**Kick-off: liquid chromatograph stack**

Pharma and food laboratories want a bench-top liquid chromatograph that runs unattended overnight. We will build a stack with a solvent tray, a four-solvent pump, a temperature-controlled vial sampler and a column thermostat. A detector stands beside it and isn't part of this job. Volume is 3,000 stacks a year.

**Targets**
- Pump: up to 5 mL/min at 600 bar. The sampler's liquid path also takes 600 bar.
- Samples: at least 80 vials, 12 x 32 mm, up to 20 g each. Some must be exchangeable during a run.
- Injection: up to 800 µL, within 60 s from fetching a vial.
- Vials held at 4 to 40 °C in a 25 °C room; columns up to 70 °C.
- At least two columns, 4.6 x 100 mm, selected without tools.
- Size: at most 500 wide, 550 deep and 850 mm high, without bottles and plugs. Mass at most 60 kg, and it must go onto the bench in pieces that two people can lift.
- The tray catches a 5 L spill. Any leak inside must be detected, stop the drives and drain to one point.
- Mains 100 to 240 V, at most 700 W. Safety to IEC 61010-1.

**Interfaces**
GL45 bottle caps with 1/8 inch tube, coned 10-32 UNF ports for 1/16 inch capillary, IEC 60320 C14 inlets, CAN bus. Solvents include water, methanol and acetonitrile.

**Cost**
Factory cost should stay under €6,500 per stack, with tooling spread over five years.

**Shop**
We are a mid-sized instrument maker with our own machining, assembly and test. Regional subcontractors cover castings, forgings, rubber, plastics, printed parts, tube work, sheet, springs, extrusions, coatings and electronics.

# The design

## What 600 bar and one minute ask for

- A 3.2 mm pump piston has 8.04 mm², so 600 bar (60 N/mm²) pushes it with 483 N.
- 800 µL needs a large metering piston. At 9.5 mm (70.9 mm²) a 12.8 mm stroke gives 907 µL, but 600 bar then pushes with 4.25 kN.
- Acetonitrile attacks PC-ABS, so the leak pans and the planes that lead to them are polypropylene.

## Order of the stack

Tray, pump, sampler and thermostat stand from top to bottom. The bottles' floor is about 80 mm above the pump head, so solvent flows to the inlet valve. With the pump lowest, the solvent tubes would be about half a metre longer. Leaks fall from pan to pan to the lowest drain.

Each module has a folded steel case between a moulded base, which is also the leak pan, and a moulded top cover. All three modules share these two mouldings, so each tool makes 9,000 a year. The cost aim decides that.

## Main choices

| Question | Chosen | Alternative and why it loses |
|---|---|---|
| Two pistons in series | One motor, gears 2:1 | Two motors allow freer flow profiles, but add a servo motor, encoder and bridge; cost decides |
| Bringing sample to needle | Arm carries the vial | A travelling needle drags the 600 bar loop across the chamber |
| Reaching all vials | 200 mm slide and 110 mm swinging arm | A second slide needs 162 mm of travel, with rods over the drawers |
| Cooling | Compressor | 0.44 m² of chamber wall at about 4 W/m²K and 21 K leaks 37 W before door losses; Peltiers need far more current for that |
| 24 V | A supply in each module | One central supply ties all modules to one fault and needs heavy leads between them |

## Does every axis have enough force?

| Axis | Needed | Available |
|---|---|---|
| First pump piston | 483 N + 21 N spring, plus seal | 600 N |
| Arm slide | under 10 N | 50 N |
| Arm lift | 4 N weight + 7 N bush friction | 55 N |
| Swing | 0.1 kg at 110 mm, to 180°/s in 0.1 s: 0.04 N m | 0.09 N m |
| Gripper | 2.0 N spring when open | 2.5 N |
| Needle | 25 N on its seat | 36 N |
| Metering, moving | 100 N spring + 15 N seal | 300 N |
| Metering, at rest | 4.25 kN | 8 kN screw |
| Rotary valves | 1400 N x 1.67 mm x 0.3 = 0.7 N m | 1.5 N m |

**Pump.** The first screw has 2 mm lead and needs 504 x 2/2π = 0.160 N m before seal and losses. The motor turns at two thirds of its speed, so it gives 0.24 of its 0.5 N m. At 42 mm/s the first piston delivers while the second takes up half: 21 mm/s x 8.04 mm² is 10 mL/min.

**Needle.** It stands 54 mm from its screw and its bushes are 43 mm apart. Friction takes a third of the screw's 55 N. Pressure lifts the point with 12 N (0.5 mm bore), against 25 N from the seat's spring.

**Gripper.** Three fingers each press with 1.5 N. At a friction of 0.5 they hold 2.2 N, against 0.2 N for a 20 g vial. The spring shuts them, so a power cut drops nothing.

**Metering.** The piston moves only while the valve bypasses it. In the main pass the screw locks itself. Four M4 screws close round the bearing take 1.06 kN each, or 121 N/mm². The head's two M5 screws see the 14 mm seal: 4.6 kN each, 325 N/mm², so they must be class 8.8 or better.

**Valves.** 1400 N on a 5 mm land, less its ports and grooves (16.9 mm²), gives 83 N/mm² against 60 from the liquid. Injection and column valve are built from the same pieces.

**Time.** With 8 mm lead the slide runs at 80 mm/s. Fetching, piercing, returning and seating the needle add up to about 28 s. The needle's 0.2 mm bore limits the drawing. At 0.5 mm/s of the metering piston water runs through it at 1.13 m/s, and its 56 mm take 32 x 0.001 x 0.056 x 1.13/0.0002² = 0.5 bar of the one bar that suction can give. So 800 µL need another 23 s. At 4 °C water is 1.57 times as viscous; needle and loop then take 0.9 bar, so the needle needs a wider bore or the drawing more time. A 2 mm lead at 20 mm/s would add 17 s and miss the minute.

## Pieces, materials and processes

| Pieces | Material | Process and what it asks |
|---|---|---|
| Side covers, doors' rails, arm | PC-ABS | Moulded; edges where the mould shuts lean 3° |
| Panes | smoked PC | Moulded |
| Bases, top covers, leak planes | PP-GF30 | Moulded; ribs and tubes carry the stack's weight |
| Drawers, Z carriage | PBT-GF30 | Moulded; keeps its size in damp air; bearing seats bored after |
| Jaw, hinges | acetal | Moulded |
| Cases, panels | 1.2 mm galvanised; 304 where wet and for the polished rear boxes | Laser-cut and bent, no tools to pay for |
| Chamber deck | 430 | Same; magnetic, so it holds the drawers' magnets |
| Pump and thermostat chassis | foam | Moulded; each half serves as both lower and upper |
| Flat insulation | foam sheet | Die-cut |
| Pump, metering and stator heads | 316 | Milled or turned; port cones lapped |
| Drive housings | 6063-T6 | Sawn bar; ram bore and bearing seat cut in one set-up |
| X carriage, needle arm, thermal blocks, heat sinks | 6063-T6 | Extruded, then machined |
| Gear case | A380 | Die-cast; motor seat and dowel holes cut after |
| Rams, piston guides | phosphor bronze | Turned |
| Piston holders | 420 | Turned, hardened, ground |
| Gears | C45 and brass | Turned, hobbed |

## What we buy

Motors, screws, bearings, seals, sapphire pistons, check valves, damper, degassers, rotor and stator faces, compressor, coils, fans, Peltiers and supplies are bought. At 3,000 a year none is worth making.

## Wires and liquid

Each module has its inlet, supply, earth stud, board and CAN socket. A flat cable feeds the arm. Leads enter the cold chamber through close holes in foam, so the electronics' fan draws no air through it. Capillaries between modules are laid into slots open at the front, with fittings on. Waste runs in closed tubes to one manifold, not into the pans.

Arm, needle and wash port get their 24 V through two switches in series, one behind each sampler door. Without them, arm and needle could strike or pierce a hand that changes vials during a run. A peg on the door reaches its switch through a slot 5 mm wide, too narrow for a finger. The switch opens within 1 mm at 102 mm from the hinge, so the wider door's edge, at 236 mm, has then moved 2.3 mm. Pump and valves run on, and the arm homes again once both doors are shut.

## Building and servicing it

1. Build pump drive, metering unit, valves, gripper and needle station on the bench.
2. Screw each case to its base. Fit the units to their walls, and slide the walls into the cases.
3. Slide cooler and electronics into the sampler from behind, then its chamber floor from the front.
4. Add lids, covers and doors.
5. Stack, connect and leak-test.

Pump seals are reached from the front: two long screws free the head, while two small ones keep the drive on its wall.

## Check against the brief

| Target | Verdict |
|---|---|
| 5 mL/min at 600 bar | Flow met by calculation: 10 mL/min; 600 N leave 96 N for seal friction, to be measured at 600 bar |
| 600 bar in the sampler | Missed: the plastic sample loop sees 60 x (1.6² + 0.8²)/(1.6² - 0.8²) = 100 N/mm², about PEEK's strength, and must become steel; the metering bearing plate is estimated at 192 N/mm² in a 1.5x proof test, close to its yield of about 210, and must be thicker than 6 mm |
| 80 vials, part exchangeable | Met: 100 in two drawers; the arm goes down only to a drawer that is home |
| 20 g vial | Met for carrying: 2.2 N grip; holding it while the needle is pulled out is to be tested, with a stronger spring and motor if it slips |
| 800 µL | Met: 907 µL |
| 60 s | To be tested: about 51 s for 800 µL of water at 20 °C, plus ramps and washing |
| Vials 4 to 40 °C, columns 70 °C | Not shown: cooling power at 4 °C and the oven's heat balance must be worked out, then tested |
| Two columns | Met: two piped to the valve, places for four |
| 500 x 550 x 850 mm | Met: 435 x 488 x 753 |
| 60 kg, in liftable pieces | Mass met: 53 kg in separate modules; the heaviest one's mass is still to be worked out |
| 5 L spill | Met: about 9.5 L empty, 6 L round five 1 L bottles |
| Leaks | Sensor and drain in every base; a wet sensor disables all drivers through the controller; response to be tested |
| 100 to 240 V, 700 W | Met: 580 W rated; 15.3 A x 24 V = 367 W before supply losses |
| IEC 61010-1 | To be tested; the safety assessment must also show that one switch for each sampler door is reliable enough |
| Interfaces | Met: GL45 caps for 1/8 inch tube, coned 10-32 UNF ports, C14 inlets, CAN sockets |
| Unattended overnight | To be tested; 4 L last at most 13 h at 5 mL/min |
| €6,500 | Not costed, so a priced parts list is due before release; served by shared mouldings, one pump motor, identical valves and untooled sheet |

Weak spots:
- The doors have no gaskets, which costs cooling power; they get them if the cooler falls short.
- PC panes and PC-ABS covers can craze if acetonitrile stays on them; they need a resistant coating or plastic.
- A stalled needle drive puts 66 N on a needle that buckles at about 83 N; its driver's current limit must come down.
- Play in the bushes of slide and lift lets the vial wander about 0.4 mm. The drawers' pockets are flared to 15.1 mm to catch it.

design.py (build123d, millimetres) builds the pieces and their assembly, and ends with product, the parts list, where each made piece names the folder of its shop programs. Its other words: bodies: what moves as one, the first standing still; joins: how the copies of a body hold; joints: a tree, each at 0 in the pose drawn; couples: gears, screws, belts and cables; followers: pushed along until they touch; springs: their two ends; cables: drawn only; order: each copy with the way it comes from, and how far; show: about six seconds of the product at work; slings: cloth or cord fast to two bodies; carries: the load of its use; yearly: how many are made in a year; spec: the ratings, loads, sizes and flows of such a product; drives: what moves each axis; tools: tool points with their payload. Part 1 of 7:

FILE: design.py
"""Liquid chromatograph: column thermostat, vial sampler with cooler, four-solvent pump and solvent tray, stacked.

x runs from the rear edge of the side covers to the doors, y across, z up. Each module's pieces are drawn from its own underside.
"""

import math

from build123d import *


def polar(r, *angles, about=(0, 0)):
    return [(about[0] + r * math.cos(math.radians(a)), about[1] + r * math.sin(math.radians(a))) for a in angles]


def square(pitch, about=(0, 0)):
    return [(about[0] + a * pitch / 2, about[1] + b * pitch / 2) for a in SIDES for b in SIDES]


def steps(first, count, pitch):
    return [first + k * pitch for k in range(count)]


# ---------------------------------------------------------------- the stack
DEPTH, HALF = 436, 198
THERMO_H, SAMPLER_H, PUMP_H, TRAY_H = 160, 324, 180, 89
SAMPLER_Z = THERMO_H
PUMP_Z = SAMPLER_Z + SAMPLER_H
TRAY_Z = PUMP_Z + PUMP_H
LEFT, RIGHT = -1, 1
SIDES = (LEFT, RIGHT)
WALL, RIB, LEAN, DEEP_LEAN = 2.5, 1.8, 1, 0.6  # mouldings: wall, rib, draft, draft of tall walls
SHUT_LEAN, CORNER_R, ROOT_R = 3, 1.25, 0.7  # draft of the edges where a mould's halves shut on each other; radius between walls, and at the roots of ribs and bosses
SHEET, BEND_R = 1.2, 1.2  # all sheet metal
CLEAR = {2.2: 2.5, 2.5: 2.9, 2.9: 3.4, 3: 3.4, 4: 4.5, 5: 5.5}  # clearance holes
UNF = 4.826  # 10-32 UNF
PITCH = {2.5: 0.45, 3: 0.5, 4: 0.7, UNF: 0.794, 5: 0.8, 10: 1}
PILOT, SMALL_PILOT = 2.2, 1.7  # for tapping screws 2.9 and 2.2
GRIP, MOULD_GRIP, SLIP = 0.03, 0.08, 0.03  # a reamed hole under a plain pin, a hole in plastic under a grooved one, a reamed hole over a dowel

# ---------------------------------------------------------------- bands: base and top cover
BAND_HALF, BAND_DEPTH, BAND_R = 163, 425, 3
FOOT, CROWN, SEAM = 17, 18, 1.5  # band below and above a side cover, gap between two modules
SCOOP_HALF, SCOOP = 60, 12  # the hollow in front, where capillaries pass from module to module
STUDS = [(x, s * 138) for x in (40, 385) for s in SIDES]
STUD_D, STUD_H = 10, 2.2
FLOOR = 20  # underside of a case
BASE_RIBS, PAN_X = (70, 185, 325), 350
BASE_SCREWS = [(x, s * 125) for x in BASE_RIBS[1:] for s in SIDES]
BUTTON_AT, BUTTON = (-132, 10), (40, 7)
BEZEL = 0.8  # round the button and the light, which snap in
BUTTON_HOLE = [size - 2 * BEZEL for size in BUTTON]
DRAIN_AT, DRAIN_D, DRAIN_BORE, DRAIN_L = (35.5, 7.5), 6, 3, 13
DRAIN_BACK, DRAIN_NICHE = 409, (26, 21)  # the niche that the drain stands in, so that it ends over the funnel below: its back, and its width above and below
LABEL_AT, LABEL = (122.5, 10.5), (51, 8)  # a shallow recess
LEAK_AT, LEAK_D, LEAK_BOSS, EAR_REACH = (380, 0), 8, 14, 9
PAN_LEFT, BUTTON_LEAD = -104, -116  # the pan's left wall keeps the button dry; its lead's notch
SPIGOT_L, DRAIN_SPIGOT, OVERFLOW_SPIGOT = 8, (5.2, 3.2), (4, 2)  # outside and bore, for silicone tubes 4 x 6 and 3 x 4
PAN_LEADS, LID_LEAD, LEAD_GROMMET = (335, -70), (200, 120), (14, 10)  # where the leads of pan and light enter a case
LIGHT_AT, LIGHT = (148, -8), (18, 4)
LIGHT_HOLE = [size - 2 * BEZEL for size in LIGHT]
TOP_SCREWS = [(x, s * 151) for x in (70, 290) for s in SIDES]
FUNNEL_Y, FUNNEL_HOLE = (4, 56), (417, 16)
CAPILLARY_WAY, CAPILLARY_SLOT = (419, -14), 6  # lid and sill are slotted from the front, so that a capillary is laid in with its fittings on
HOLDER_Y, NAME_PLATE, LATCH_NOTCHES = (-159, -72), (-153.5, -73.5), (90, 107)
LINER = (8, 405, 154)  # rear, front and half width of the black tub in the tray
BOTTLE_CAPS = [(x, y) for x in (150, 250) for y in (-110, -40)] + [(250, 60)]  # four solvents and the needle wash

# ---------------------------------------------------------------- side covers
COVER_FRONT, LEDGE = 423, BAND_HALF + 0.5
CHANNEL, CHANNEL_DEPTH, FLANK = (211, 311), 8, 5
LOUVRE_PITCH, LOUVRE_W, LOUVRE_OPEN, LOUVRE_END = 10, 6, 128, 171
THERMO_LOUVRES, SAMPLER_LOUVRES, PUMP_LOUVRES = (42, 9), (44, 25), (41, 11)  # lowest, count
THERMO_HOOKS, SAMPLER_HOOKS, PUMP_HOOKS = (34, 48, 120, 130), (35, 104, 224, 294), (79, 138)
HOOK_W, HOOK_TIP, BARB = 4.6, 175.5, 0.6  # a hook tapers to this width at the case
HOOK_WINDOW, LEDGE_TIP = 6.9, 1.5  # the window over a barb; what is left of the ledges where they pass the end walls
HEEL = (4, 36)  # the small step at a cover's lower rear corner
KNOCKOUT_X, KNOCKOUT_R, SCORE = 394, 7, 0.9
SAMPLER_PANEL = (315, 413, 150, 238)  # knock-out panel on the left, window on the right
SAMPLER_HOLES, SAMPLER_HOLE_D = [(334, 119), (374, 119)], 8
BLANK_Z, BLANK_SPLIT, BLANK_T = (31, 107), 363, 2.5
BLANK_PEGS = ((324, 352), (378, 408))
PEG_HOLE, PEG_D, PEG_L, PEG_SPAN = 3.2, 3, 5, 50  # a push-on ring holds each peg
PORT_AT, PORT_R, PORT_BAR = (317, 110), 19, (310, 319, 59)
CLIP_X, CLIP_Z, CLIP_H, CLIP_Y = (216, 306), 150.5, 17, 204
CLIP_PEGS = [(CLIP_X[0] + 5, CLIP_Z), (CLIP_X[1] - 5, CLIP_Z)]
PORT_PEGS = [(PORT_BAR[1] - 3, PORT_AT[1] + s * 22) for s in SIDES]
MANIFOLD_AT, MANIFOLD_SPAN = (261, 80), 24  # the waste manifold, in the thermostat's right channel
MANIFOLD_PEGS = [(MANIFOLD_AT[0] + s * MANIFOLD_SPAN / 2, MANIFOLD_AT[1]) for s in SIDES]
DIMPLES = [(x, z) for x in (188, 332) for z in (81, 137)]
BULGE_END, BULGE_Y, BULGE_FOOT = 371, 217.5, 204
BULGE_LOUVRES, BULGE_SLOT = (38, 9), (316, 350)

# ---------------------------------------------------------------- doors
DOOR_BACK, DOOR_SPLIT, DOOR_GAP = 425, -45, 1.5
RAIL_H, RAIL_WALL, KNUCKLE = 25, 3, 21
RAIL_RIBS, RAIL_SCREW, RAIL_BOSS = (56, 28), 29, DOOR_BACK + 3.6  # first rib and pitch; the screw that holds the pane beside the hinge, and its boss's face
LEFT_DOOR, RIGHT_DOOR = HALF + DOOR_SPLIT - DOOR_GAP / 2, HALF - DOOR_SPLIT - DOOR_GAP / 2
PUMP_DOOR, SAMPLER_DOOR = (FOOT, PUMP_H - CROWN), (109, SAMPLER_H - CROWN)
HINGE_X, HINGE_Y, HINGE_H, PIN_D, PIN_L = 430, 192, 18.4, 2.5, 24
HINGE_T, HINGE_SCREWS = 4.5, (400, 412)
PIN_SEAT, BONDED_SEAT = PIN_D - MOULD_GRIP, 2.7  # grooved pins are pressed into acetal, plain ones bonded into PC-ABS
MAGNET_D, MAGNET_SEAT, MAGNET_T, MAGNET_DROP, MAGNET_IN = 6, 6.15, 3, 9, 15
SWITCH, SWITCH_AT, SWITCH_PEG, SWITCH_WAY = (19.8, 6.4, 10.2), (DOOR_BACK - 6, 90), (3, 5), 5  # under the sampler's lid, behind each door: width, height and depth; its face and place across; the door's peg, and the slot that it passes
SWITCH_HOLES = [(s * 4.75, -7.3) for s in SIDES]
SWITCH_SCREWS = [(SWITCH_AT[0] + w, s * SWITCH_AT[1] + u) for s in SIDES for u, w in SWITCH_HOLES]
FLAP_Z, PIVOT_RISE, LUG_R = (30, 107), 4.5, 3.3
FLAP_KNOCKOUT = (-52, 82)
FLAP_MAGNET = (-45, 102)
CHEEK_Y = 209  # the thermostat's barrel-sided front, at its top and bottom
THERMO_DOOR = (FOOT, THERMO_H - CROWN)
EAR_X, EAR_Z, EAR_RISE, EAR_GAP = 391, (48, 117), 12, 3
EAR_NOTCHES = (57, 74, 84, 101)
DOOR_GRIP, TOP_NOTCHES, TOP_NOTCH = (42, 3), [s * 110 for s in SIDES], (30, 3.5)  # the lip that the oven's door is pulled by, and the notches in its top edge
HINGE_BLOCK = (166, 203, 8, 405)  # under each corner of the frame: from and to across, its underside and its rear
THERMO_LUG_Y, THERMO_MAGNET, STRIKER_SCREW, STRIKER_X = 196, (41, 133), (30, 133), DOOR_BACK - SHEET
STAY_Y, STAY, STAY_POST, STAY_BOSS = 199, (10, 1.2), (407, 130), (426, 75)  # two straps carry the open door: their width and thickness, and their screws on frame and door

# ---------------------------------------------------------------- cases
CASE_HALF, CASE_FLANGE, FLANGE, PAN_HALF = 180, 32, 18, 140
INNER, DECK_0 = CASE_HALF - SHEET, FLOOR + SHEET
HEADROOM = 21  # from a case's top to its module's top
PANEL_GAP = 2.6  # between a cross panel and the case's floor or top
PUMP_WALL, THERMO_WALL = 340, BULGE_END - SHEET  # rear faces of the bulkheads
WALL_ANCHORS = [(PUMP_WALL + 14, y) for y in (-20, 104)]  # the foot of the pump's bulkhead, on the case's floor
PARTITION, SHELF_WALL, WET_WALL = 140, 346, 340
REAR_OUT, REAR_SPLIT, REAR_TOP, DRAWER_END = -32, 208, 307, 133  # the sampler's two rear drawers
UPSTAND, GASKET_X, GASKET_T = 12, -1.8, 3  # the upper one's roof turns up and presses a foam strip on the top cover, so a spill runs off behind
DRAIN_HOLDER = (-18, -163)
GROMMET_HOLE, GROMMET_BORE = 26, 21
SILL_SCREWS = [(COVER_FRONT - 8, s * 150) for s in SIDES]
CLINCH_M3, CLINCH_M4 = 4.2, 4  # holes for standoffs and studs
TUBE_WINDOW = (350, 392, 75, 135)  # in the left side of the pump's case
BOX_SCREWS, COOLER_SCREWS = [(20, 222), (120, 285)], [(20, 190), (120, 36)]

# ---------------------------------------------------------------- electrics
BOARD, BOARD_R, BOARD_T, STANDOFF = (96, 220), 3, 1.6, 8
BOARD_HOLES = [(a * 42, y) for a in SIDES for y in (-104, 0, 104)]
BOARD_X, SAMPLER_BOARD_X = 82, 78
SMALL_SUPPLY, LARGE_SUPPLY, SUPPLY_SCREW_IN = (194, 55, 26), (220, 62, 31), 20
SUPPLY_AT, INLET_AT, EARTH_AT, PUMP_CAN_AT, THERMO_CAN_AT = (0, 70), (140, 80), (113, 48), (-160, 93), (-122, 80)
SAMPLER_SUPPLY_AT, SAMPLER_INLET_AT, SAMPLER_EARTH_AT, SAMPLER_CAN_AT = (26, 256), (156, 272), (120, 218), (156, 228)
INLET, CAN = (27.5, 47.5), (16, 30)  # cut-outs; the inlet is an IEC 60320 C14
FAN, FAN_T, FAN_PITCH = 80, 25, 71.5
BOX_FAN, COOLER_FAN, COLD_FAN = (-130, 256), (-108, 90), (-60, 80)
PUMP_FOAM, THERMO_FOAM = ((134.5, 169.5), (0,)), ((283.5, 318.5), (-104, 104))  # cross wall from and to, fans across
FOAM_HALF, FOAM_FLOOR, FOAM_LEAN = 173, 12, 1.5
BOX_GROMMET, PARTITION_GROMMETS, FLEX_SLOT = (5, -120), [(122, 278), (157, 278)], (-38, 246)

# ---------------------------------------------------------------- cooler
COMPRESSOR_AT, COMPRESSOR_FEET = (55, 104), [(a * 58, b * 48) for a in SIDES for b in SIDES]
COMPRESSOR_STUDS = [(COMPRESSOR_AT[0] + x, COMPRESSOR_AT[1] + y) for x, y in COMPRESSOR_FEET]
MOUNT_D, MOUNT_H, MOUNT_NECK, MOUNT_BORE, MOUNT_L = 14, 8, 9, 6, 15  # a rubber mount under each foot: its cushion, neck and bore, and the length of its steel sleeve
CONDENSER_X, CONDENSER_STUDS = (-4, 28), [(38, COOLER_FAN[0] + s * 45) for s in SIDES]
COLD_BOX, COLD_WALL, COLD_X = (-152, 32, DECK_0 + SHEET, 204), 14, 54
COLD_BACK, COLD_FLOOR = COLD_X + COLD_WALL, COLD_BOX[2] + COLD_WALL
EVAPORATOR_X, EVAPORATOR_Z, EVAPORATOR_PIPES = (86, 112), (46, 134), [(0, 122), (0, 60)]  # the air passes over the baffle, down behind the coil and through it to the fan
COLD_PROBE, CONDENSATE, CONDENSATE_WAY = (-30, 166), (-30, COLD_FLOOR + 3.1), (-16, -141)  # the probe reads the air that returns from the vials
PIPE_D, PIPE_END = 6, COLD_X - 40  # the refrigerant lines are brazed on this far from the foam
CONDENSATE_PIPE, CONDENSATE_END = (4, 3), COLD_X - 15  # outside and bore; the silicone tube 3 x 4 is pushed over it
PAD_T, DUCT_WALL, DUCT_Y, DUCT_ROOF, CHIMNEY = 6, 10, (-172, 64), ((PARTITION + SHEET, 130), (176, 96)), (214.5, 326)  # foam sheet; the duct from the fan to the drawers
RIB_NOTCH, LEAD_HOLES, FLEX_SLIT = (128, 13, 108), (11, 7), (28, 3)  # where leads pass the foam that shuts the chamber: the duct's rib (place, width, floor) and the partition's sheet
AIR_SLOTS, AIR_SLOT = [(270, y) for y in (-34, -14, 14, 34)], (88, 13)  # under each drawer
HEATER_AT, HEATER = (COLD_FAN[0], 76), (108, 48, 15)  # in the duct, across the fan's outlet
HEATER_WINDOW, HEATER_PITCH, HEATER_GAP = (78, 42, 3), 3, 2  # its fins stand in a window, set back from the grille
HEATER_SCREWS, HEATER_GROMMET = [(HEATER_AT[0] + s * 50, HEATER_AT[1]) for s in SIDES], (-124, 90)

# ---------------------------------------------------------------- sampler chamber
DECK, AIR_WALL, AIR_WALL_TOP = 120, 212, 170
AIR_HOLES, AIR_HOLE_D = [(-111, 164), (-12, 164)], 42
DECK_SCREWS = [(230, DECK - 10), (390, DECK - 10)]
DRAWER_X, DRAWER_W, DRAWER_H, DRAWER_Y = (214, 412), 118, 34, (-112, 8)
ROWS, COLUMNS, POCKET_D, POCKET_DEPTH = steps(232, 10, 18), steps(-44, 5, 22), 12.2, 15
GUIDE_SCREWS, DRAWER_MAGNET, DRAWER_EYE = (250, 380), (0, DECK + 16), (DRAWER_X[1] - 1, 35)  # a light barrier sees a drawer's front wall only when it is home
GUIDE_WALL, GUIDE_LIP, TOE_X, TOE_Y, DRAWER_OUT = 48, DECK + 8, (218, 221, 227), 53.4, 175  # a drawer's toes run under the guide's lips; drawn out, it tips and their barbs catch, until its front is lifted
VIAL_D, VIAL_H = 11.6, 34  # 2 mL vial, 12 x 32, with its cap
STANDING_VIALS = [(ROWS[k], DRAWER_Y[0] + COLUMNS[0]) for k in (4, 5, 6, 7, 8, 9)]

# ---------------------------------------------------------------- vial arm
SWING_X, ARM_L, ARM_Z = 286, 110, 220
SWING = math.degrees(math.acos((ROWS[8] - SWING_X) / ARM_L))
ARM_Y = DRAWER_Y[1] + COLUMNS[0] - ARM_L * math.sin(math.radians(SWING))
X_TRAVEL, Z_TRAVEL, SWING_TRAVEL, GRIP_TRAVEL = (-152, 48), (-41, 4), 130, 3  # X and swing from the middle, Z from where it stands
X_AXIS, X_RODS, X_SCREW_Z, X_ROD_D, X_LEAD = 166, (146, 269), 225, 8, 8
CARRIAGE_Y, CHEEKS = (-19, 47), (-172, 103)
TRANSPORT_SCREWS = [(y, z) for y in (-155, 85) for z in (205, 288)]
X_HOME = (166, 190)
Z_AXIS, Z_RODS, Z_SCREW_Y, Z_FLANGES, ROD_D, FINE_LEAD = 192, (-9, 37), 14, (146, 265), 6, 2
FLANGE_T, Z_HOME = 8, (188, 4)
PAD_X, PAD_H, ROD_PLAY = 185, 0.6, 0.04  # the flanges' milled pads, and what a Z rod is shorter than their gap
SCREW_D, NUT_D, NUT_FLANGE, NUT_T, NUT_L, NUT_SCREWS = 8, 10.2, 22, 3.5, 15, 8  # Tr8 screw and its flanged nut
SKIRT, CARRIAGE_TOP, NOSE_R = 13.5, 40, 24  # the Z carriage, up from the arm's underside
SWING_BEARINGS, SWING_SEAT = (24.5, 35), 18.95  # 6800, 10 x 19 x 5
SWING_STOP = (-25.5, 0)  # a pin stops the arm 4 degrees beyond its travel
SWING_HOME, FLAG = polar(17.5, 245)[0], (18, 115, 6, 120, 4.5)  # a light barrier sees a groove under the grip motor's seat while the arm points right: its radius, start, width, span and depth
SWING_LEAD = (-34, -15)
SMALL_PULLEY, SWING_PULLEY, METER_PULLEY, SWING_BELT, METER_BELT = 16, 60, 40, 55.2, 41.3  # teeth of 2 mm; centre distances
BELT_PLAY = 1.2  # in a belt motor's screw holes, to tighten the belt
HUB_R, TIP_R, ARM_T, ARM_WALL = 17, 13, 10, 2
HUB_SCREWS, COVER_SCREWS = polar(12, 90, 180, 270), [(78, s * 9) for s in SIDES]
FINGER_R, FINGER_L, VIAL_DROP = 7.9, 23, 40
FIXED_FINGERS, MOVING_FINGER = polar(FINGER_R, -60, 60, about=(ARM_L, 0)), (ARM_L - FINGER_R, 0)
GRIP_MODULE, GRIP_TEETH, JAW_Z, JAW_HALF, GRIP_SPRING = 0.5, 18, (2.1, 5.1), 4, (44, 62)
GRIP_BACKLASH, GRIP_FACE, GRIP_SHAFT, GRIP_OVERRUN = 0.08, 5, 3, 0.8
SPIGOT_D, SPIGOT_Z, SHAFT_BORE, SHAFT_BUSH = 17.3, 8, 5, 4  # the spindle's spigot centres the arm, and its bush the pinion
SEAT_TOP, GRIP_EARS = 48, [(0, s * 16) for s in SIDES]

# ---------------------------------------------------------------- needle station
NEEDLE_AT, NEEDLE_Z, NEEDLE_FREE, NEEDLE_D, NEEDLE_HOLE, NEEDLE_TRAVEL = (338, 97), 218, 48, 1, 1.1, 67  # raised, its point clears the raised arm
TOWER_X, TOWER_Y, TOWER_Z, TOWER_STEP = (214, 375), (74, 120), (122, 302), (318, 147)
TOWER_WINDOW, TOWER_LATCHES, TOWER_LATCH = (290, 352.5, 176, 238), [(y, 183.5) for y in (80, 86.5)], (4.5, 3)
CELL, CELL_FIRST, CELL_ROWS, CELL_RIB = 19, (227.6, 135), (4, 4, 4, 4, 2), 1.5  # the honeycomb in the tower's wall: pitch, lowest rear cell, cells in each column
TOWER_SIGHT, TOWER_SEAM, TOWER_CATCHES = (279, 214), 161.5, [(333, 160, 6, 7), (370, 155, 2.5, 9)]  # a sight hole; the lower edge of the front cap; two latch pockets and their sizes
LIFT_SCREW, LIFT_RODS = (284, 99), [(262, 106), (306, 106)]
LIFT_BLOCK, BEAM_T, NOSE_T = 38, 8, 5  # the bushes lie 43 apart, so 36 of the screw's 55 N reach the needle
LIFT_TOP = NEEDLE_Z + BEAM_T + 1 + NEEDLE_TRAVEL
GUARD_SCREW = (359, 218)
STATION_SCREWS, TOWER_SCREWS, TOWER_SPACER = [(244, 97), (310, 86)], [(246, 270), GUARD_SCREW], 40
SHELF_Z, SEAT_SCREWS, NEEDLE_HOME = 158, polar(13, 90, 270, about=NEEDLE_AT), (284, 285)
WASH_PIVOT, WASH_CLEAR, WASH_PARKED = (358, 85), 105, 197  # the wash port swings from the window, under the needle and out of the vial's way
WASH_FOOT, WASH_TOP, WASH_WEIR, WASH_DIP = (176.5, 179), 213, 210, 11  # 29 mm of the needle are washed, all that has passed the vial's cap
WASH_R, WASH_TURN = math.dist(NEEDLE_AT, WASH_PIVOT), math.degrees(math.atan2(NEEDLE_AT[1] - WASH_PIVOT[1], NEEDLE_AT[0] - WASH_PIVOT[0]))
SPILL, SPILL_ANGLE = 12, 230  # from the well to the hole that its overflow leaves by
OVERFLOW, WASH_EARS = polar(SPILL, WASH_TURN + SPILL_ANGLE, about=NEEDLE_AT)[0], [(s * 10, 0) for s in SIDES]

# ---------------------------------------------------------------- rams and pistons, forward from the drive housing's face
WET_Y, WASH_Z, METER_Z, VALVE_Z = 149, 274, 223, 179
WET_SCREWS, WET_FEET = [(WET_WALL - 9, 140), (WET_WALL - 9, 288)], [(353, 133), (353, 165)]
WASH_SCREWS = [(WET_Y + s * 20, WASH_Z) for s in SIDES]
PUMP_AT, PISTON_SPAN, STROKE, METER_STROKE = (40, 87), 30, 12.6, 12.8
PISTONS = [(s * PISTON_SPAN / 2, 0) for s in SIDES]
PISTON_D, METER_PISTON_D, PISTON_L, BALL_LEAD, BALL_D = 3.2, 9.5, 49, 2, 5
HOUSING_L, HOUSING_H, RAM_D, RAM_L, BALL_NUT, GUIDE_PIN = 85, 34, 24, 58, (18, 24), -14.5
PUMP_W, PUMP_BOLTS, METER_W, METER_BOLTS = 88, [(s * 36.5, 0) for s in SIDES], 51, [(s * 21, 0) for s in SIDES]
PUMP_HOLD, METER_HOLD = [(0, s * 11) for s in SIDES], [(s * 15, s * 11) for s in SIDES]  # keep a drive on its wall while the head is off
METER_PLATE_BOLTS, METER_PLATE_LOW = [(a * u, v) for u, v in METER_HOLD for a in SIDES], -22  # four M4 close round the bearing share the 4.3 kN of 600 bar; the plate's lower edge
HEAD_THREAD, METER_HOME = 15, (0, -62)  # depth of the head's two M5; where a light barrier sees the metering ram drawn back
PLATE_PINS, CASE_PINS, PIN_3 = [(0, s * 11) for s in SIDES], [(-15, s * 26) for s in SIDES], 3  # dowels from housing to plate and on to the gear case: they set the gears' mesh
PIN_SLOT = 3.6  # in the plate and the spring housings, the second dowel of each pair lies in a slot of this length, which points at the first
PUMP_PINS, METER_PINS = [(s * 30, -s * 9) for s in SIDES], [(s * 18, -s * 9) for s in SIDES]  # dowels from a drive through its wall into the spring housing: they set each piston on its ram's axis
PIN_SET, PIN_HOLE = 5, 6  # how deep a dowel is pressed into a drive housing, and the depth of its holes
FOOT_SCREWS, FOOT_Y, FOOT_ANCHORS = [(0, -24), (50, -24)], (-22, 115), [(266, -14), (266, 106)]  # the foot under the pump's drive: on its bearing plate, its width, on the case's floor
RAM_NOSE, HOLDER_Z, SPRING_SEAT, HEAD_Z, CHAMBER_END, PORT_Z = 1, 1.5, 34, 42, 62, 56
HEAD_T, HEAD_H, HEAD_R, SEAL_D, METER_SEAL_D = 24, 38, 3, 7, 14
PLATE_T, GEAR_HUB, GEAR_FACE, GEAR_CASE = 6, 13, 8, 19.5
GEAR_MODULE, SMALL_GEAR, LARGE_GEAR, PINION, BALL_SCREW_D, PUMP_SHAFT_D = 1, 20, 40, 30, 10, 8
PUMP_MOTOR_AT = (PISTONS[1][0] + GEAR_MODULE * (LARGE_GEAR + PINION) / 2, 0)
MOTOR_BOLTS, CASE_BOLTS, GEAR_CASE_U = square(47.14, PUMP_MOTOR_AT), [(-38, s * 23.57) for s in SIDES], (-45, 80)  # NEMA 23
DEGASSERS, MIXER_AT, DAMPER_AT, VACUUM_AT = [(y, z) for y in (-140, -108) for z in (60, 118)], (-52, 62), (-48, 124), (225, -85)
DEGASSER_SCREWS = [(y, z + s * 21) for y, z in DEGASSERS for s in SIDES]
MIXER_SCREWS, DAMPER_SCREWS = [(MIXER_AT[0] + s * 23, MIXER_AT[1]) for s in SIDES], [(DAMPER_AT[0] + s * 22, DAMPER_AT[1]) for s in SIDES]
VACUUM_SCREWS = [(VACUUM_AT[0] + s * 25, VACUUM_AT[1]) for s in SIDES]

# ---------------------------------------------------------------- leak planes, under every wet joint that isn't over a pan
PLANE_T, PLANE_R, PLANE_FALL = 2, 6.5, (2, 1.5)  # wall; from the outlet to the corner that it lies in; degrees that the floor falls along x and y
PUMP_OUTLET, PUMP_PLANE_Z, PUMP_PLANE_SCREWS = (369.5, -32.5), (26, 34), [(380.5, -118), WALL_ANCHORS[0]]  # the floor at the outlet, and the rim
SAMPLER_OUTLET, SAMPLER_PLANE_Z, OUTLET_END = (414.5, 76.5), (124.4, 131.5), DECK - SHEET - PAD_T - SPIGOT_L
SAMPLER_PLANE, SAMPLER_PLANE_SCREWS = (320, (384, 163), 174.5), [(330, 108), (393, 166)]  # its rear, the corner that the waste tubes go down in, its right side
PLANE_CHIMNEY, CHIMNEY_BORE = (400, 108), 10  # a fitting passes through it

# ---------------------------------------------------------------- six-port valves, forward from their mounting face
VALVE_D, VALVE_BORE, PORT_ANGLES = 38, 21, steps(-30, 6, 60)  # ports 1 to 6
PORT_TILT, PORT_L = 35, 16.5
PORT_THREAD, PORT_CORE, PORT_FLOOR = 6, 4.1, 7.4  # every high-pressure port is a coned 10-32 UNF port for 1/16 inch capillary
PORT_CONE, PORT_PILOT, PORT_STOP = 3, 1.6, 12  # mouth of the ferrule's cone; the tube's pilot, and its flat floor
CONE_ANGLE = 40  # the standard HPLC port's, which bought ferrules and plugs fit
PORT_CIRCLE, PORT_D, LAND_D, LAND_H = 1.4, 0.6, 5, 0.3  # the disc springs' 1400 N press this land with 83 N/mm2, against 600 bar
PORTS = polar(PORT_CIRCLE, *PORT_ANGLES)
STATOR_SCREWS, GEARBOX_SCREWS = polar(14.5, 60, 180, 300), polar(14.5, 0, 120, 240)
STATOR_PINS, STATOR_PIN_Z = polar(14.5, 30, 210), 18  # two dowels centre ring and head on the body
ROTOR_PINS, FACE_PINS, PIN_REAM = polar(6, 0, 130, 240), polar(8, 0, 180), PIN_D - 0.02
STOP_D, STOP_Z, STOP_R, STOP_NOTCH = 3, 14.8, 8.5, (10, 4, 16.6)  # the pin that ends the 60 degrees; radius, width and top of its notch
SHIM_Z, THRUST_Z, DISCS_Z, SHAFT_HEAD_Z, ROTOR_Z, BODY_END, FACE_Z, STATOR_Z, VALVE_END = 2.2, 2.7, 8.2, 13, 22, 24, 26, 30, 47
DISC_COUNT = 4  # in series, pressed 1.4 in all; each valve gets the shim that gives them this height to 0.03

# ---------------------------------------------------------------- column thermostat
OVEN_Z, OVEN_SLOT, OVEN_HOLE, OVEN_VALVE_X = 78, (166, 46), 62, 345
BLOCK_Y, BLOCK_X, BLOCK_HALF, BLOCK_RIBS = (40, 166), (THERMO_WALL + 4, 381.5, 388, 400), 44, steps(-40.25, 8, 11.5)
COLUMN_X, COLUMN_Y, COLUMN_LEVELS = 408, 103, (BLOCK_RIBS[3], BLOCK_RIBS[5])
PELTIERS, BLOCK_SCREWS, PROBES = (73, 133), (46, 103, 160), [(380.5, s * 13) for s in SIDES]
SINK_X, SINK_FINS, SINK_HOLES = (326, THERMO_WALL - 8), steps(-40.5, 10, 9), ((60, -36), (148, 36))
SINK_SCREWS = [(s * y, OVEN_Z + s * z) for s in SIDES for y, z in SINK_HOLES]
FRAME_SCREWS = [(s * 120, z) for s in SIDES for z in (29, 130)]
BRACKET_SCREWS = [(0, OVEN_Z + s * 46) for s in SIDES]
GUTTER_X, GUTTER_HALF, GUTTER_T, GUTTER_FALL = (408.5, 422.8), 179, 1.7, 1.5  # along the front of the oven's floor; its wall, and the degrees that it falls to its outlets
GUTTER_Z, LINER_LIP = (22.7, 28.2, 34), 411  # its underside and the tops of its rear and front walls; the floor's edge overhangs the rear one
OVEN_DRAINS, OVEN_DRAIN = [(416, s * 67) for s in SIDES], (14, 7)  # both lie over the pan
COLLAR_GRIP = 1.5  # the foam collar's hole under the valve's size
PRE_HEATER, PRE_HEATER_Z, COLLAR_HOLES = (70, 8), 23, [(a * 28, OVEN_Z + b * 13) for a in SIDES for b in SIDES]  # it lies between two ribs; the leads' way into the oven


# ================================================================ sketches and features
ADD, CUT, KEEP = Mode.ADD, Mode.SUBTRACT, Mode.INTERSECT
WAYS = {"x": Vector(1, 0, 0), "y": Vector(0, 1, 0), "z": Vector(0, 0, 1)}
POINT = math.tan(math.radians(31))  # height of a drill's point over its radius


def plane(axis, at):
    """The sketch plane across an axis: (y, z) across x, (x, z) across y, (x, y) across z."""
    return {"x": Plane.YZ.offset(at), "y": Plane.XZ.offset(-at), "z": Plane.XY.offset(at)}[axis]


def via(u, v):
    """In an outline: the point that an arc between its two neighbours passes through."""
    return u, v, "arc"


def outline(*corners):
    """A closed sketch through corners (u, v) or (u, v, radius)."""
    with BuildSketch() as sketch:
        with BuildLine():
            for k, corner in enumerate(corners):
                after, second = corners[(k + 1) % len(corners)], corners[(k + 2) % len(corners)]
                if after[2:] == ("arc",):
                    ThreePointArc(corner[:2], after[:2], second[:2])
                elif corner[2:] != ("arc",):
                    Line(corner[:2], after[:2])
        make_face()
        for u, v, r in (c for c in corners if c[2:] not in ((), ("arc",), (0,))):
            fillet(sketch.vertices().sort_by_distance((u, v, 0))[0], r)
    return sketch.sketch


def rects(centres, width, height, r=0):
    with BuildSketch() as sketch:
        with Locations(*centres):
            RectangleRounded(width, height, r) if r else Rectangle(width, height)
    return sketch.sketch


def rect(u0, u1, v0, v1, r=0):
    return rects([((u0 + u1) / 2, (v0 + v1) / 2)], abs(u1 - u0), abs(v1 - v0), r)


def discs(centres, d):
    with BuildSketch() as sketch:
        with Locations(*centres):
            Circle(d / 2)
    return sketch.sketch


def disc(d, at=(0, 0)):
    return discs([at], d)


def slots(centres, length, width, angle=0):
    with BuildSketch() as sketch:
        with Locations(*centres):
            SlotOverall(length, width, rotation=angle)
    return sketch.sketch


def hexagon(across):
    with BuildSketch() as sketch:
        RegularPolygon(across / 2, 6, major_radius=False)
    return sketch.sketch


def inset(shape, by):
    with BuildSketch() as sketch:
        add(shape)
        offset(amount=-by, kind=Kind.INTERSECTION)
    return sketch.sketch


def drawn(axis, shape, start, end, lean=0):
    """A sketch extruded along an axis. With lean, its sides are drafted and it narrows toward the end."""
    seat, way = plane(axis, start), WAYS[axis] * math.copysign(1, end - start)
    solids = [extrude(face, amount=abs(end - start), dir=way, mode=Mode.PRIVATE, clean=False).solid() for face in (seat * shape).faces()]
    if lean:
        solids = [solid.draft([f for f in solid.faces() if abs(f.normal_at().dot(way)) < 1e-6], Plane(seat.origin, z_dir=way), lean) for solid in solids]
    return Part(solids)


def prism(axis, shape, start, end, lean=0, mode=ADD):
    add(drawn(axis, shape, start, end, lean), mode=mode)


def cut(axis, shape, start, end, lean=0):
    prism(axis, shape, start, end, lean, CUT)


def hollow(axis, shape, start, end, lean, r=CORNER_R):
    """Cuts a moulding's room, with a radius in every inside corner."""
    room = drawn(axis, shape, start, end, lean).solid()
    mouth, *_, floor = room.faces().sort_by(Axis((0, 0, 0), WAYS[axis] * (end - start)))
    add(room.fillet(r, room.edges() - mouth.edges() if len(floor.edges()) == 4 else floor.edges()), mode=CUT)


def notch(axis, u, v, start, end, lean, across=0):
    """A cut between two limits of u and two of v that the mould's halves shut in."""
    long = [rect(*(u if k == 0 else (min(u) - 9, max(u) + 9)), *(v if k == 1 else (min(v) - 9, max(v) + 9))) for k in (across, 1 - across)]
    add(drawn(axis, long[0], start, end, SHUT_LEAN) & drawn(axis, long[1], start, end, lean), mode=CUT)


def level_faces(part, axis, at):
    """The flat faces that lie across an axis at this place."""
    way = Axis((0, 0, 0), WAYS[axis])
    return part.faces().filter_by(way).filter_by_position(way, at - 0.01, at + 0.01)


def spun(*profile):
    """A profile of (diameter, z) revolved about z."""
    with BuildPart() as feature:
        revolve(Plane.XZ * outline(*[(d / 2, *rest) for d, *rest in profile]), Axis.Z)
    return feature.part


def turned(*profile, mode=ADD):
    add(spun(*profile), mode=mode)


def seats(axis, centres, at, way):
    """Places on a face across an axis; their z points along the axis (way 1) or against it (-1)."""
    return [Location(Plane(plane(axis, at).from_local_coords(c), x_dir=plane(axis, 0).x_dir, z_dir=WAYS[axis] * way)) for c in centres]


def sunk(axis, centres, start, end, *profile):
    """Cuts a revolved hole, drawn downward from z = 0, from start toward end."""
    hole = spun(*profile)
    add([at * hole for at in seats(axis, centres, start, math.copysign(1, start - end))], mode=CUT)


def drilled(axis, centres, d, start, end):
    depth = abs(end - start)
    sunk(axis, centres, start, end, (0, 0), (d, 0), (d, -depth), (0, -depth - d / 2 * POINT))


def tapped(axis, centres, d, start, end):
    """A blind thread at its major diameter, with the core hole two pitches deeper."""
    depth, core = abs(end - start), round(d - PITCH[d] + 0.001, 1)
    floor = depth + 2 * PITCH[d]
    sunk(axis, centres, start, end, (0, 0), (d, 0), (d, -depth), (core, -depth), (core, -floor), (0, -floor - core / 2 * POINT))


CONE_MOUTH = PORT_FLOOR + (PORT_CORE - PORT_CONE) / 2 * POINT
CONE_NECK = CONE_MOUTH + (PORT_CONE - PORT_PILOT) / 2 / math.tan(math.radians(CONE_ANGLE / 2))


def coned_port(stop=PORT_STOP):
    """The profile of a 10-32 UNF port, drawn downward from its mouth: thread, ferrule's cone, pilot and tube stop."""
    return [(0, 0), (UNF, 0), (UNF, -PORT_THREAD), (PORT_CORE, -PORT_THREAD), (PORT_CORE, -PORT_FLOOR), (PORT_CONE, -CONE_MOUTH), (PORT_PILOT, -CONE_NECK), (PORT_PILOT, -stop), (0, -stop)]


def folded(axis, path, start, end):
    """Bent sheet. path is its outer face seen along the axis, with square corners; the metal lies to its left."""
    runs = [(Vector(b) - Vector(a)).normalized() for a, b in zip(path, path[1:])]
    lefts = [Vector(-run.Y, run.X) * SHEET for run in runs]
    turns = [0, *(round(a.cross(b).Z) for a, b in zip(runs, runs[1:])), 0]
    shifts = [lefts[0], *(a + b for a, b in zip(lefts, lefts[1:])), lefts[-1]]
    radius = {0: 0, 1: BEND_R + SHEET, -1: BEND_R}
    face = [(u, v, radius[turn]) for (u, v), turn in zip(path, turns)]
    back = [(u + shift.X, v + shift.Y, radius[-turn]) for (u, v), shift, turn in zip(path, shifts, turns)]
    prism(axis, outline(*face, *back[::-1]), start, end)


def gear_outline(module, teeth, backlash):
    """Involute teeth of 20 degrees, one tooth on +u."""
    pitch_r = module * teeth / 2
    base, tip, root = pitch_r * math.cos(math.radians(20)), pitch_r + module, pitch_r - 1.25 * module

    def involute(r):
        angle = math.acos(min(base / r, 1))
        return math.tan(angle) - angle

    def flank(r, middle, side):
        half = (math.pi * module / 2 - backlash) / (2 * pitch_r) + involute(pitch_r) - involute(r)
        return polar(r, middle + side * math.degrees(half))[0]

    corners, low = [], max(base, root)
    for middle in steps(0, teeth, 360 / teeth):
        foot = [[flank(root, middle, side)] if root < base else [] for side in SIDES]
        corners += [*foot[0], flank(low, middle, -1), via(*flank(pitch_r, middle, -1)), flank(tip, middle, -1), via(*polar(tip, middle)[0])]
        corners += [flank(tip, middle, 1), via(*flank(pitch_r, middle, 1)), flank(low, middle, 1), *foot[1], via(*polar(root, middle + 180 / teeth)[0])]
    return outline(*corners)


# ================================================================ housing
def band(gap=0):
    """Plan of a base or top cover, less a gap all round."""
    front, half, r = BAND_DEPTH - gap, BAND_HALF - gap, max(BAND_R - gap, 1.8)
    return outline((gap, -half, r), (front, -half, r), (front, -SCOOP_HALF - gap / 5), via(front - SCOOP, 0), (front, SCOOP_HALF + gap / 5), (front, half, r), (gap, half, r))


def feet():
    """Rings that stand on the module below, round its studs."""
    prism("z", discs(STUDS, STUD_D + 6), SEAM, 0, LEAN)
    cut("z", discs(STUDS, STUD_D + 0.4), 0, STUD_H + 0.2, LEAN)


LEAK_SCREW = (LEAK_AT[0] - EAR_REACH, LEAK_AT[1])


def pillars(start, end, ribs, crossing):
    """The cross ribs, and tubes that lead the stack's weight from feet and studs to the steel case. Webs tie the tubes to the side walls and, lengthwise, to the ribs at these x."""
    webs = [rect(x - RIB / 2, x + RIB / 2, y, math.copysign(BAND_HALF - WALL / 2, y)) for x, y in STUDS]
    webs += [rect(x, min(ribs, key=lambda rib: abs(rib - x)), y - RIB / 2, y + RIB / 2) for x, y in STUDS]
    with BuildPart() as frame:
        prism("z", band(0.4), start, start - math.copysign(1, end - start))
        rim = level_faces(frame, "z", start)[0].outer_wire()
        add(crossing)
        prism("z", discs(STUDS, STUD_D + 6.4) + webs, start, end, DEEP_LEAN)
        fillet([edge for edge in level_faces(frame, "z", start).edges() if rim.distance_to(edge.center()) > 0.1], ROOT_R)
    add(frame.part)
    cut("z", discs(STUDS, STUD_D + 2.4), end, start, DEEP_LEAN)


def spigot(at, underside, d, bore):
    """It hangs under a floor, and a tube is pushed over it."""
    prism("z", disc(d, at), underside, underside - SPIGOT_L, DEEP_LEAN)
    cut("z", disc(bore, at), underside + WALL, underside - SPIGOT_L, 0.5)


def label_recess(front):
    return drawn("x", rects([LABEL_AT], *LABEL), front - 0.7, front + 100)


def make_base():
    """Its front is the leak pan: a leak wets the sensor at once, and leaves by the drain, the pan's only opening under z = 15."""
    floor, reach = SEAM + WALL, BAND_HALF - WALL / 2
    (y, _), (above, below) = DRAIN_AT, DRAIN_NICHE
    with BuildPart() as niche:
        prism("x", outline((y - above / 2, FLOOR), (y - below / 2, floor, 2), (y + below / 2, floor, 2), (y + above / 2, FLOOR)), DRAIN_BACK - 1, DEPTH)
        prism("z", rect(DRAIN_BACK, DEPTH + 5, y - above, y + above), FLOOR, floor, LEAN, KEEP)
    with BuildPart() as base:
        prism("z", band(), FLOOR, SEAM, LEAN)
        hollow("z", band(WALL), FLOOR, floor, LEAN)
        ribs = rects([(x, 0) for x in (*BASE_RIBS, PAN_X)], RIB, 2 * reach) + rect(PAN_X, BAND_DEPTH - WALL / 2, PAN_LEFT - RIB / 2, PAN_LEFT + RIB / 2)
        pillars(floor, FLOOR, (*BASE_RIBS, PAN_X), drawn("z", ribs, floor, FLOOR, DEEP_LEAN))
        prism("z", discs(BASE_SCREWS, 6.5), floor, FLOOR, DEEP_LEAN)
        cut("z", discs(BASE_SCREWS, PILOT + 0.1), FLOOR, FLOOR - 11, 0.5)
        cut("z", rects([(PAN_X, PAN_LEADS[1])], 6, 20), FLOOR, FLOOR - 5, 3)  # the leak sensor's lead
        cut("z", rects([(PAN_X, BUTTON_LEAD)], 6, 14), FLOOR, FLOOR - 12, 3)
        prism("z", disc(6.5, LEAK_SCREW), floor, LEAK_BOSS, DEEP_LEAN)
        cut("z", disc(PILOT + 0.1, LEAK_SCREW), LEAK_BOSS, floor + 0.5, 0.5)
        prism("z", rect(DRAIN_BACK - WALL, DEPTH, y - above / 2 - 2, y + above / 2 + 2) & band(WALL / 2), floor, FLOOR, DEEP_LEAN)
        add(niche.part, mode=CUT)
        feet()
        cut("x", rects([BUTTON_AT], *BUTTON_HOLE), BAND_DEPTH - 2 * WALL, BAND_DEPTH)
        cut("x", disc(DRAIN_D, DRAIN_AT), DRAIN_BACK - 2 * WALL, DRAIN_BACK + 1)
        add(label_recess(BAND_DEPTH), mode=CUT)
    return base.part


def make_top_cover():
    """Drawn down from its top face."""
    rim, reach, well, ribs = SHEET - HEADROOM, BAND_HALF - WALL / 2, 9, (110, 215, 330)
    with BuildPart() as groove:
        prism("x", outline((FUNNEL_Y[1] - 8, 0), (FUNNEL_Y[1] - 7.5, rim), (FUNNEL_Y[1] - 6, rim), (FUNNEL_Y[1] - 2, 0)), BAND_DEPTH - 3, DEPTH)
        prism("z", rect(BAND_DEPTH - 2, DEPTH + 5, *FUNNEL_Y), 0, rim, LEAN, KEEP)
    with BuildPart() as cover:
        prism("z", band(), rim, 0, LEAN)
        funnel = rect(BAND_DEPTH - SCOOP - 1, BAND_DEPTH, *FUNNEL_Y)
        prism("z", funnel, rim, -2, LEAN)
        hollow("z", band(WALL), rim, -WALL, LEAN)
        cut("z", (rect(0, BAND_DEPTH - 2.2, FUNNEL_Y[0] + 2.2, FUNNEL_Y[1] - 10) - band(-0.2)), -2, rim + WALL, LEAN)  # catches the drain of the module above
        add(groove.part, mode=CUT)
        spigot(FUNNEL_HOLE, rim, *DRAIN_SPIGOT)
        cut("z", rects([(BAND_DEPTH + 1, y) for y in NAME_PLATE], 4, SCORE), 0, rim, 0.5)
        cut("z", rects([(BAND_DEPTH - 1, y) for y in LATCH_NOTCHES], 8, 6), rim, rim + 3, SHUT_LEAN)
        pillars(-WALL, rim, (TOP_SCREWS[0][0], ribs[-1]), drawn("z", rects([(x, 0) for x in ribs], RIB, 2 * reach), -WALL, -10, LEAN))
        prism("z", discs(TOP_SCREWS, well + 4), -WALL, rim, LEAN)
        cut("z", discs(TOP_SCREWS, well), 0, rim + WALL, LEAN)
        cut("z", discs(TOP_SCREWS, CLEAR[2.9]), rim, rim + WALL)
        prism("z", discs(STUDS, STUD_D), 0, STUD_H, 10)
        cut("z", discs(STUDS, STUD_D - 4), -WALL, STUD_H - WALL, 10)
        cut("x", rects([LIGHT_AT], *LIGHT_HOLE), BAND_DEPTH - 2 * WALL, BAND_DEPTH)
    return cover.part


def cover_face(side, sink=0, bulge=False):
    """Plan of all that lies outside a side cover's face, with its tube channel; sink moves it inward."""
    (rear, front), deep, shift = CHANNEL, HALF - CHANNEL_DEPTH, sink * 0.55
    foot = () if sink else (CORNER_R,)
    line = [(-10, HALF), (rear - shift, HALF), (rear + FLANK - shift, deep, *foot), (front - FLANK + shift, deep, *foot)]
    if bulge:
        line += [(front + 3.75 + shift, BULGE_FOOT), (BULGE_END - 4 + shift, BULGE_Y), (DEPTH, BULGE_Y)]
    else:
        line += [(front + shift, HALF), (DEPTH, HALF)]
    return outline(*[(x, side * (y - sink), *r) for x, y, *r in line], (DEPTH, side * 230), (-10, side * 230))


def hinge_levels(door):
    return door[0] + RAIL_H / 2, door[1] - RAIL_H / 2


def hook_slots(levels):
    """Where the hooks of a side cover pass through the case."""
    return rects([(x - way * 1.4, z) for x, way in zip(CHANNEL, (1, -1)) for z in levels], 3.4, HOOK_W + 0.4)

def side_cover(side, height, louvres, hooks, door=None, bulge=False):
    """The louvred shell that every side cover starts from."""
    low, high, front = FOOT, height - CROWN, BULGE_END if bulge else COVER_FRONT
    root, out, catch = side * LEDGE, side * (BULGE_Y + 1), side * (INNER - 0.1)
    hook_root = HOOK_W + 2 * (abs(out) - CASE_HALF) * math.tan(math.radians(SHUT_LEAN))
    with BuildPart() as outside:
        prism("y", rect(0, front, low, high), root, out, DEEP_LEAN)
        cut("z", cover_face(side, 0, bulge), 0, height)
    with BuildPart() as room:
        prism("y", rect(WALL, front - WALL, low + WALL, high - WALL), root, out, DEEP_LEAN)
        cut("z", cover_face(side, WALL, bulge), 0, height)
        fillet(room.edges() - room.edges().filter_by_position(Axis.Y, root - 0.1, root + 0.1), CORNER_R)
        prism("y", rects([(x, (low + high) / 2) for x in (0, front)], 12, high - low - 2 * LEDGE_TIP), root, side * (CASE_HALF + 0.05), SHUT_LEAN)  # the case's way
        for z in hinge_levels(door) if door else ():
            prism("y", rect(front - 6, front + 6, max(z - 12, low + LEDGE_TIP), min(z + 12, high - LEDGE_TIP)), root, side * (HALF - WALL), SHUT_LEAN)
    with BuildPart() as hook_arms:
        for x, way in zip(CHANNEL, (1, -1)):
            prism("y", rects([(x - way * 0.45, z) for z in hooks], 3.35, 2 * HOOK_W), side * (BULGE_FOOT + 1), side * HOOK_TIP, DEEP_LEAN)
            cut("z", outline((x + way * (BARB + 0.4), catch - side * 0.3), (x, side * HOOK_TIP), (x + way * 3, side * HOOK_TIP)), 0, height)  # lead-in
        prism("y", rects([(sum(CHANNEL) / 2, z) for z in hooks], DEPTH, hook_root), out, side * HOOK_TIP, SHUT_LEAN, KEEP)
        add(outside.part, mode=KEEP)
    with BuildPart() as louvre:
        prism("x", outline((side * (HALF + 0.5), -LOUVRE_W / 2 - 0.3), (side * (HALF - 3.2), -1.1), (side * (HALF - 3.2), 1.1), (side * (HALF + 0.5), LOUVRE_W / 2 + 0.3)), -1, LOUVRE_END + 20)
        cut("z", outline((LOUVRE_OPEN, side * (HALF - 4)), (LOUVRE_OPEN, side * (HALF - 1.4)), (LOUVRE_END, side * HALF), (LOUVRE_END + 21, side * (HALF + 0.7)), (LOUVRE_END + 21, side * (HALF - 4))), -5, 5)
    with BuildPart() as cover:
        add(outside.part)
        add(room.part, mode=CUT)
        add(hook_arms.part)
        for x, way in zip(CHANNEL, (1, -1)):
            cut("y", rects([(x + way * 1.4, z) for z in hooks], 3, HOOK_WINDOW), side * (BULGE_FOOT + 2), catch, DEEP_LEAN)  # frees the barb
        add([Pos(0, 0, z) * louvre.part for z in steps(*louvres, LOUVRE_PITCH)], mode=CUT)
        cut("y", rect(-1, HEEL[0], low - 1, low + HEEL[1] - 0.5), side * HALF, side * (HALF - 1))
    return cover.part


def half_moon(at, r):
    return outline((at[0], at[1] + r), via(at[0] - r, at[1]), (at[0], at[1] - r))


def score(shape, face, way):
    """A narrow groove round a knock-out."""
    cut("y", shape - inset(shape, SCORE), face, face + way * 0.8)


def pump_cover(side):
    face = side * HALF
    with BuildPart() as cover:
        add(side_cover(side, PUMP_H, PUMP_LOUVRES, PUMP_HOOKS, PUMP_DOOR))
        for z in hinge_levels(PUMP_DOOR):
            score(half_moon((KNOCKOUT_X, z), KNOCKOUT_R), face, -side)
        cut("y", discs(DIMPLES, 3), face, face - side * 0.5)
        cut("y", rect(COVER_FRONT - 6, COVER_FRONT + 1, PORT_AT[1] - 0.8, PORT_AT[1] + 0.8), face, face - side * 1.2)
        if side == LEFT:
            cut("y", rect(CHANNEL[1] - FLANK - 0.5, PORT_AT[0] + 7, PORT_AT[1] - 17, PORT_AT[1] + 15), face, face + CHANNEL_DEPTH + WALL + 1, LEAN)  # the solvent tubes' way in
            cut("y", discs(PORT_PEGS, PEG_HOLE), face, face + WALL)
            cut("y", discs(CLIP_PEGS, PEG_HOLE), face + CHANNEL_DEPTH, face + CHANNEL_DEPTH + WALL)
    return cover.part


def make_pump_cover_left():
    return pump_cover(LEFT)


def make_pump_cover_right():
    return pump_cover(RIGHT)


def blank_pegs(k, side=LEFT):
    return [(x, sum(BLANK_Z) / 2 - side * s * PEG_SPAN / 2) for x, s in zip(BLANK_PEGS[k], SIDES)]


def sampler_cover(side):
    face, bed = side * HALF, side * (HALF - BLANK_T)
    with BuildPart() as cover:
        add(side_cover(side, SAMPLER_H, SAMPLER_LOUVRES, SAMPLER_HOOKS, SAMPLER_DOOR))
        prism("y", rect(CHANNEL[1] + 0.4, COVER_FRONT - 1.5, BLANK_Z[0] - 3, BLANK_Z[1] + 2.5), side * (HALF - WALL), bed - side * 2, LEAN)
        cut("y", rect(CHANNEL[1] + 1, COVER_FRONT + 1, BLANK_Z[0] - 0.6, BLANK_Z[1] + 0.6), face, bed)  # bed of the two blanks
        cut("y", discs(blank_pegs(0, side) + blank_pegs(1, side), PEG_HOLE), bed, bed - side * 2)
        for z in hinge_levels(SAMPLER_DOOR):
            score(half_moon((KNOCKOUT_X, z), KNOCKOUT_R), face, -side)
        cut("y", discs(SAMPLER_HOLES, SAMPLER_HOLE_D), face, face - side * WALL)
        if side == LEFT:
            score(rect(*SAMPLER_PANEL), face, -side)
        else:
            cut("y", rect(*SAMPLER_PANEL), face, face - side * WALL)
    return cover.part


def make_sampler_cover_left():
    return sampler_cover(LEFT)


def make_sampler_cover_right():
    return sampler_cover(RIGHT)


def make_side_window():
    with BuildPart() as window:
        prism("y", inset(rect(*SAMPLER_PANEL), 0.2), HALF - WALL, HALF, LEAN)
        prism("y", rect(SAMPLER_PANEL[0] + 0.2, SAMPLER_PANEL[1] + 4, SAMPLER_PANEL[2] - 5, SAMPLER_PANEL[3] + 5), HALF - WALL - 1.2, HALF - WALL, LEAN)
    return window.part


def blank(k, x0, x1):
    """A blanking cover over the column shelf's side, on two pegs."""
    prism("y", rect(x0, x1, *BLANK_Z), -HALF + BLANK_T, -HALF)
    prism("y", discs(blank_pegs(k), PEG_D), -HALF + BLANK_T, -HALF + BLANK_T + PEG_L)


def make_rear_blank():
    with BuildPart() as cover:
        blank(0, CHANNEL[1] + 1.4, BLANK_SPLIT - 0.4)
        cut("y", half_moon((BLANK_SPLIT, sum(BLANK_Z) / 2), 20), -HALF, -HALF + 1.2)  # finger recess
    return cover.part


def make_front_blank():
    with BuildPart() as cover:
        blank(1, BLANK_SPLIT + 0.4, COVER_FRONT)
        cut("y", rects([(BLANK_SPLIT + 11, sum(BLANK_Z) / 2)], SCORE, 80), -HALF, -HALF + 0.8)
        score(half_moon((412, 80), 10), -HALF, 1)
    return cover.part


def thermostat_cover(side):
    with BuildPart() as cover:
        add(side_cover(side, THERMO_H, THERMO_LOUVRES, THERMO_HOOKS, bulge=True))
        vents = rects([(sum(BULGE_SLOT) / 2, z) for z in steps(*BULGE_LOUVRES, LOUVRE_PITCH)], BULGE_SLOT[1] - BULGE_SLOT[0], 5)
        cut("y", vents, side * BULGE_Y, side * (BULGE_FOOT - 4), 3)  # the heat sinks' air outlets
        if side == RIGHT:
            cut("y", discs(MANIFOLD_PEGS, PEG_HOLE), HALF - CHANNEL_DEPTH, HALF - CHANNEL_DEPTH - WALL)
    return cover.part


def make_thermostat_cover_left():
    return thermostat_cover(LEFT)


def make_thermostat_cover_right():
    return thermostat_cover(RIGHT)


def make_tube_port():
    """The black half-round over the solvent tubes' way into the pump."""
    x, z = PORT_AT
    with BuildPart() as port:
        prism("y", rects([(sum(PORT_BAR[:2]) / 2, z)], PORT_BAR[1] - PORT_BAR[0], PORT_BAR[2]) + (disc(2 * PORT_R, PORT_AT) & rect(x, DEPTH, 0, PUMP_H)), -HALF, -HALF - WALL)
        prism("y", discs(PORT_PEGS, PEG_D), -HALF, -HALF + PEG_L)
    return port.part
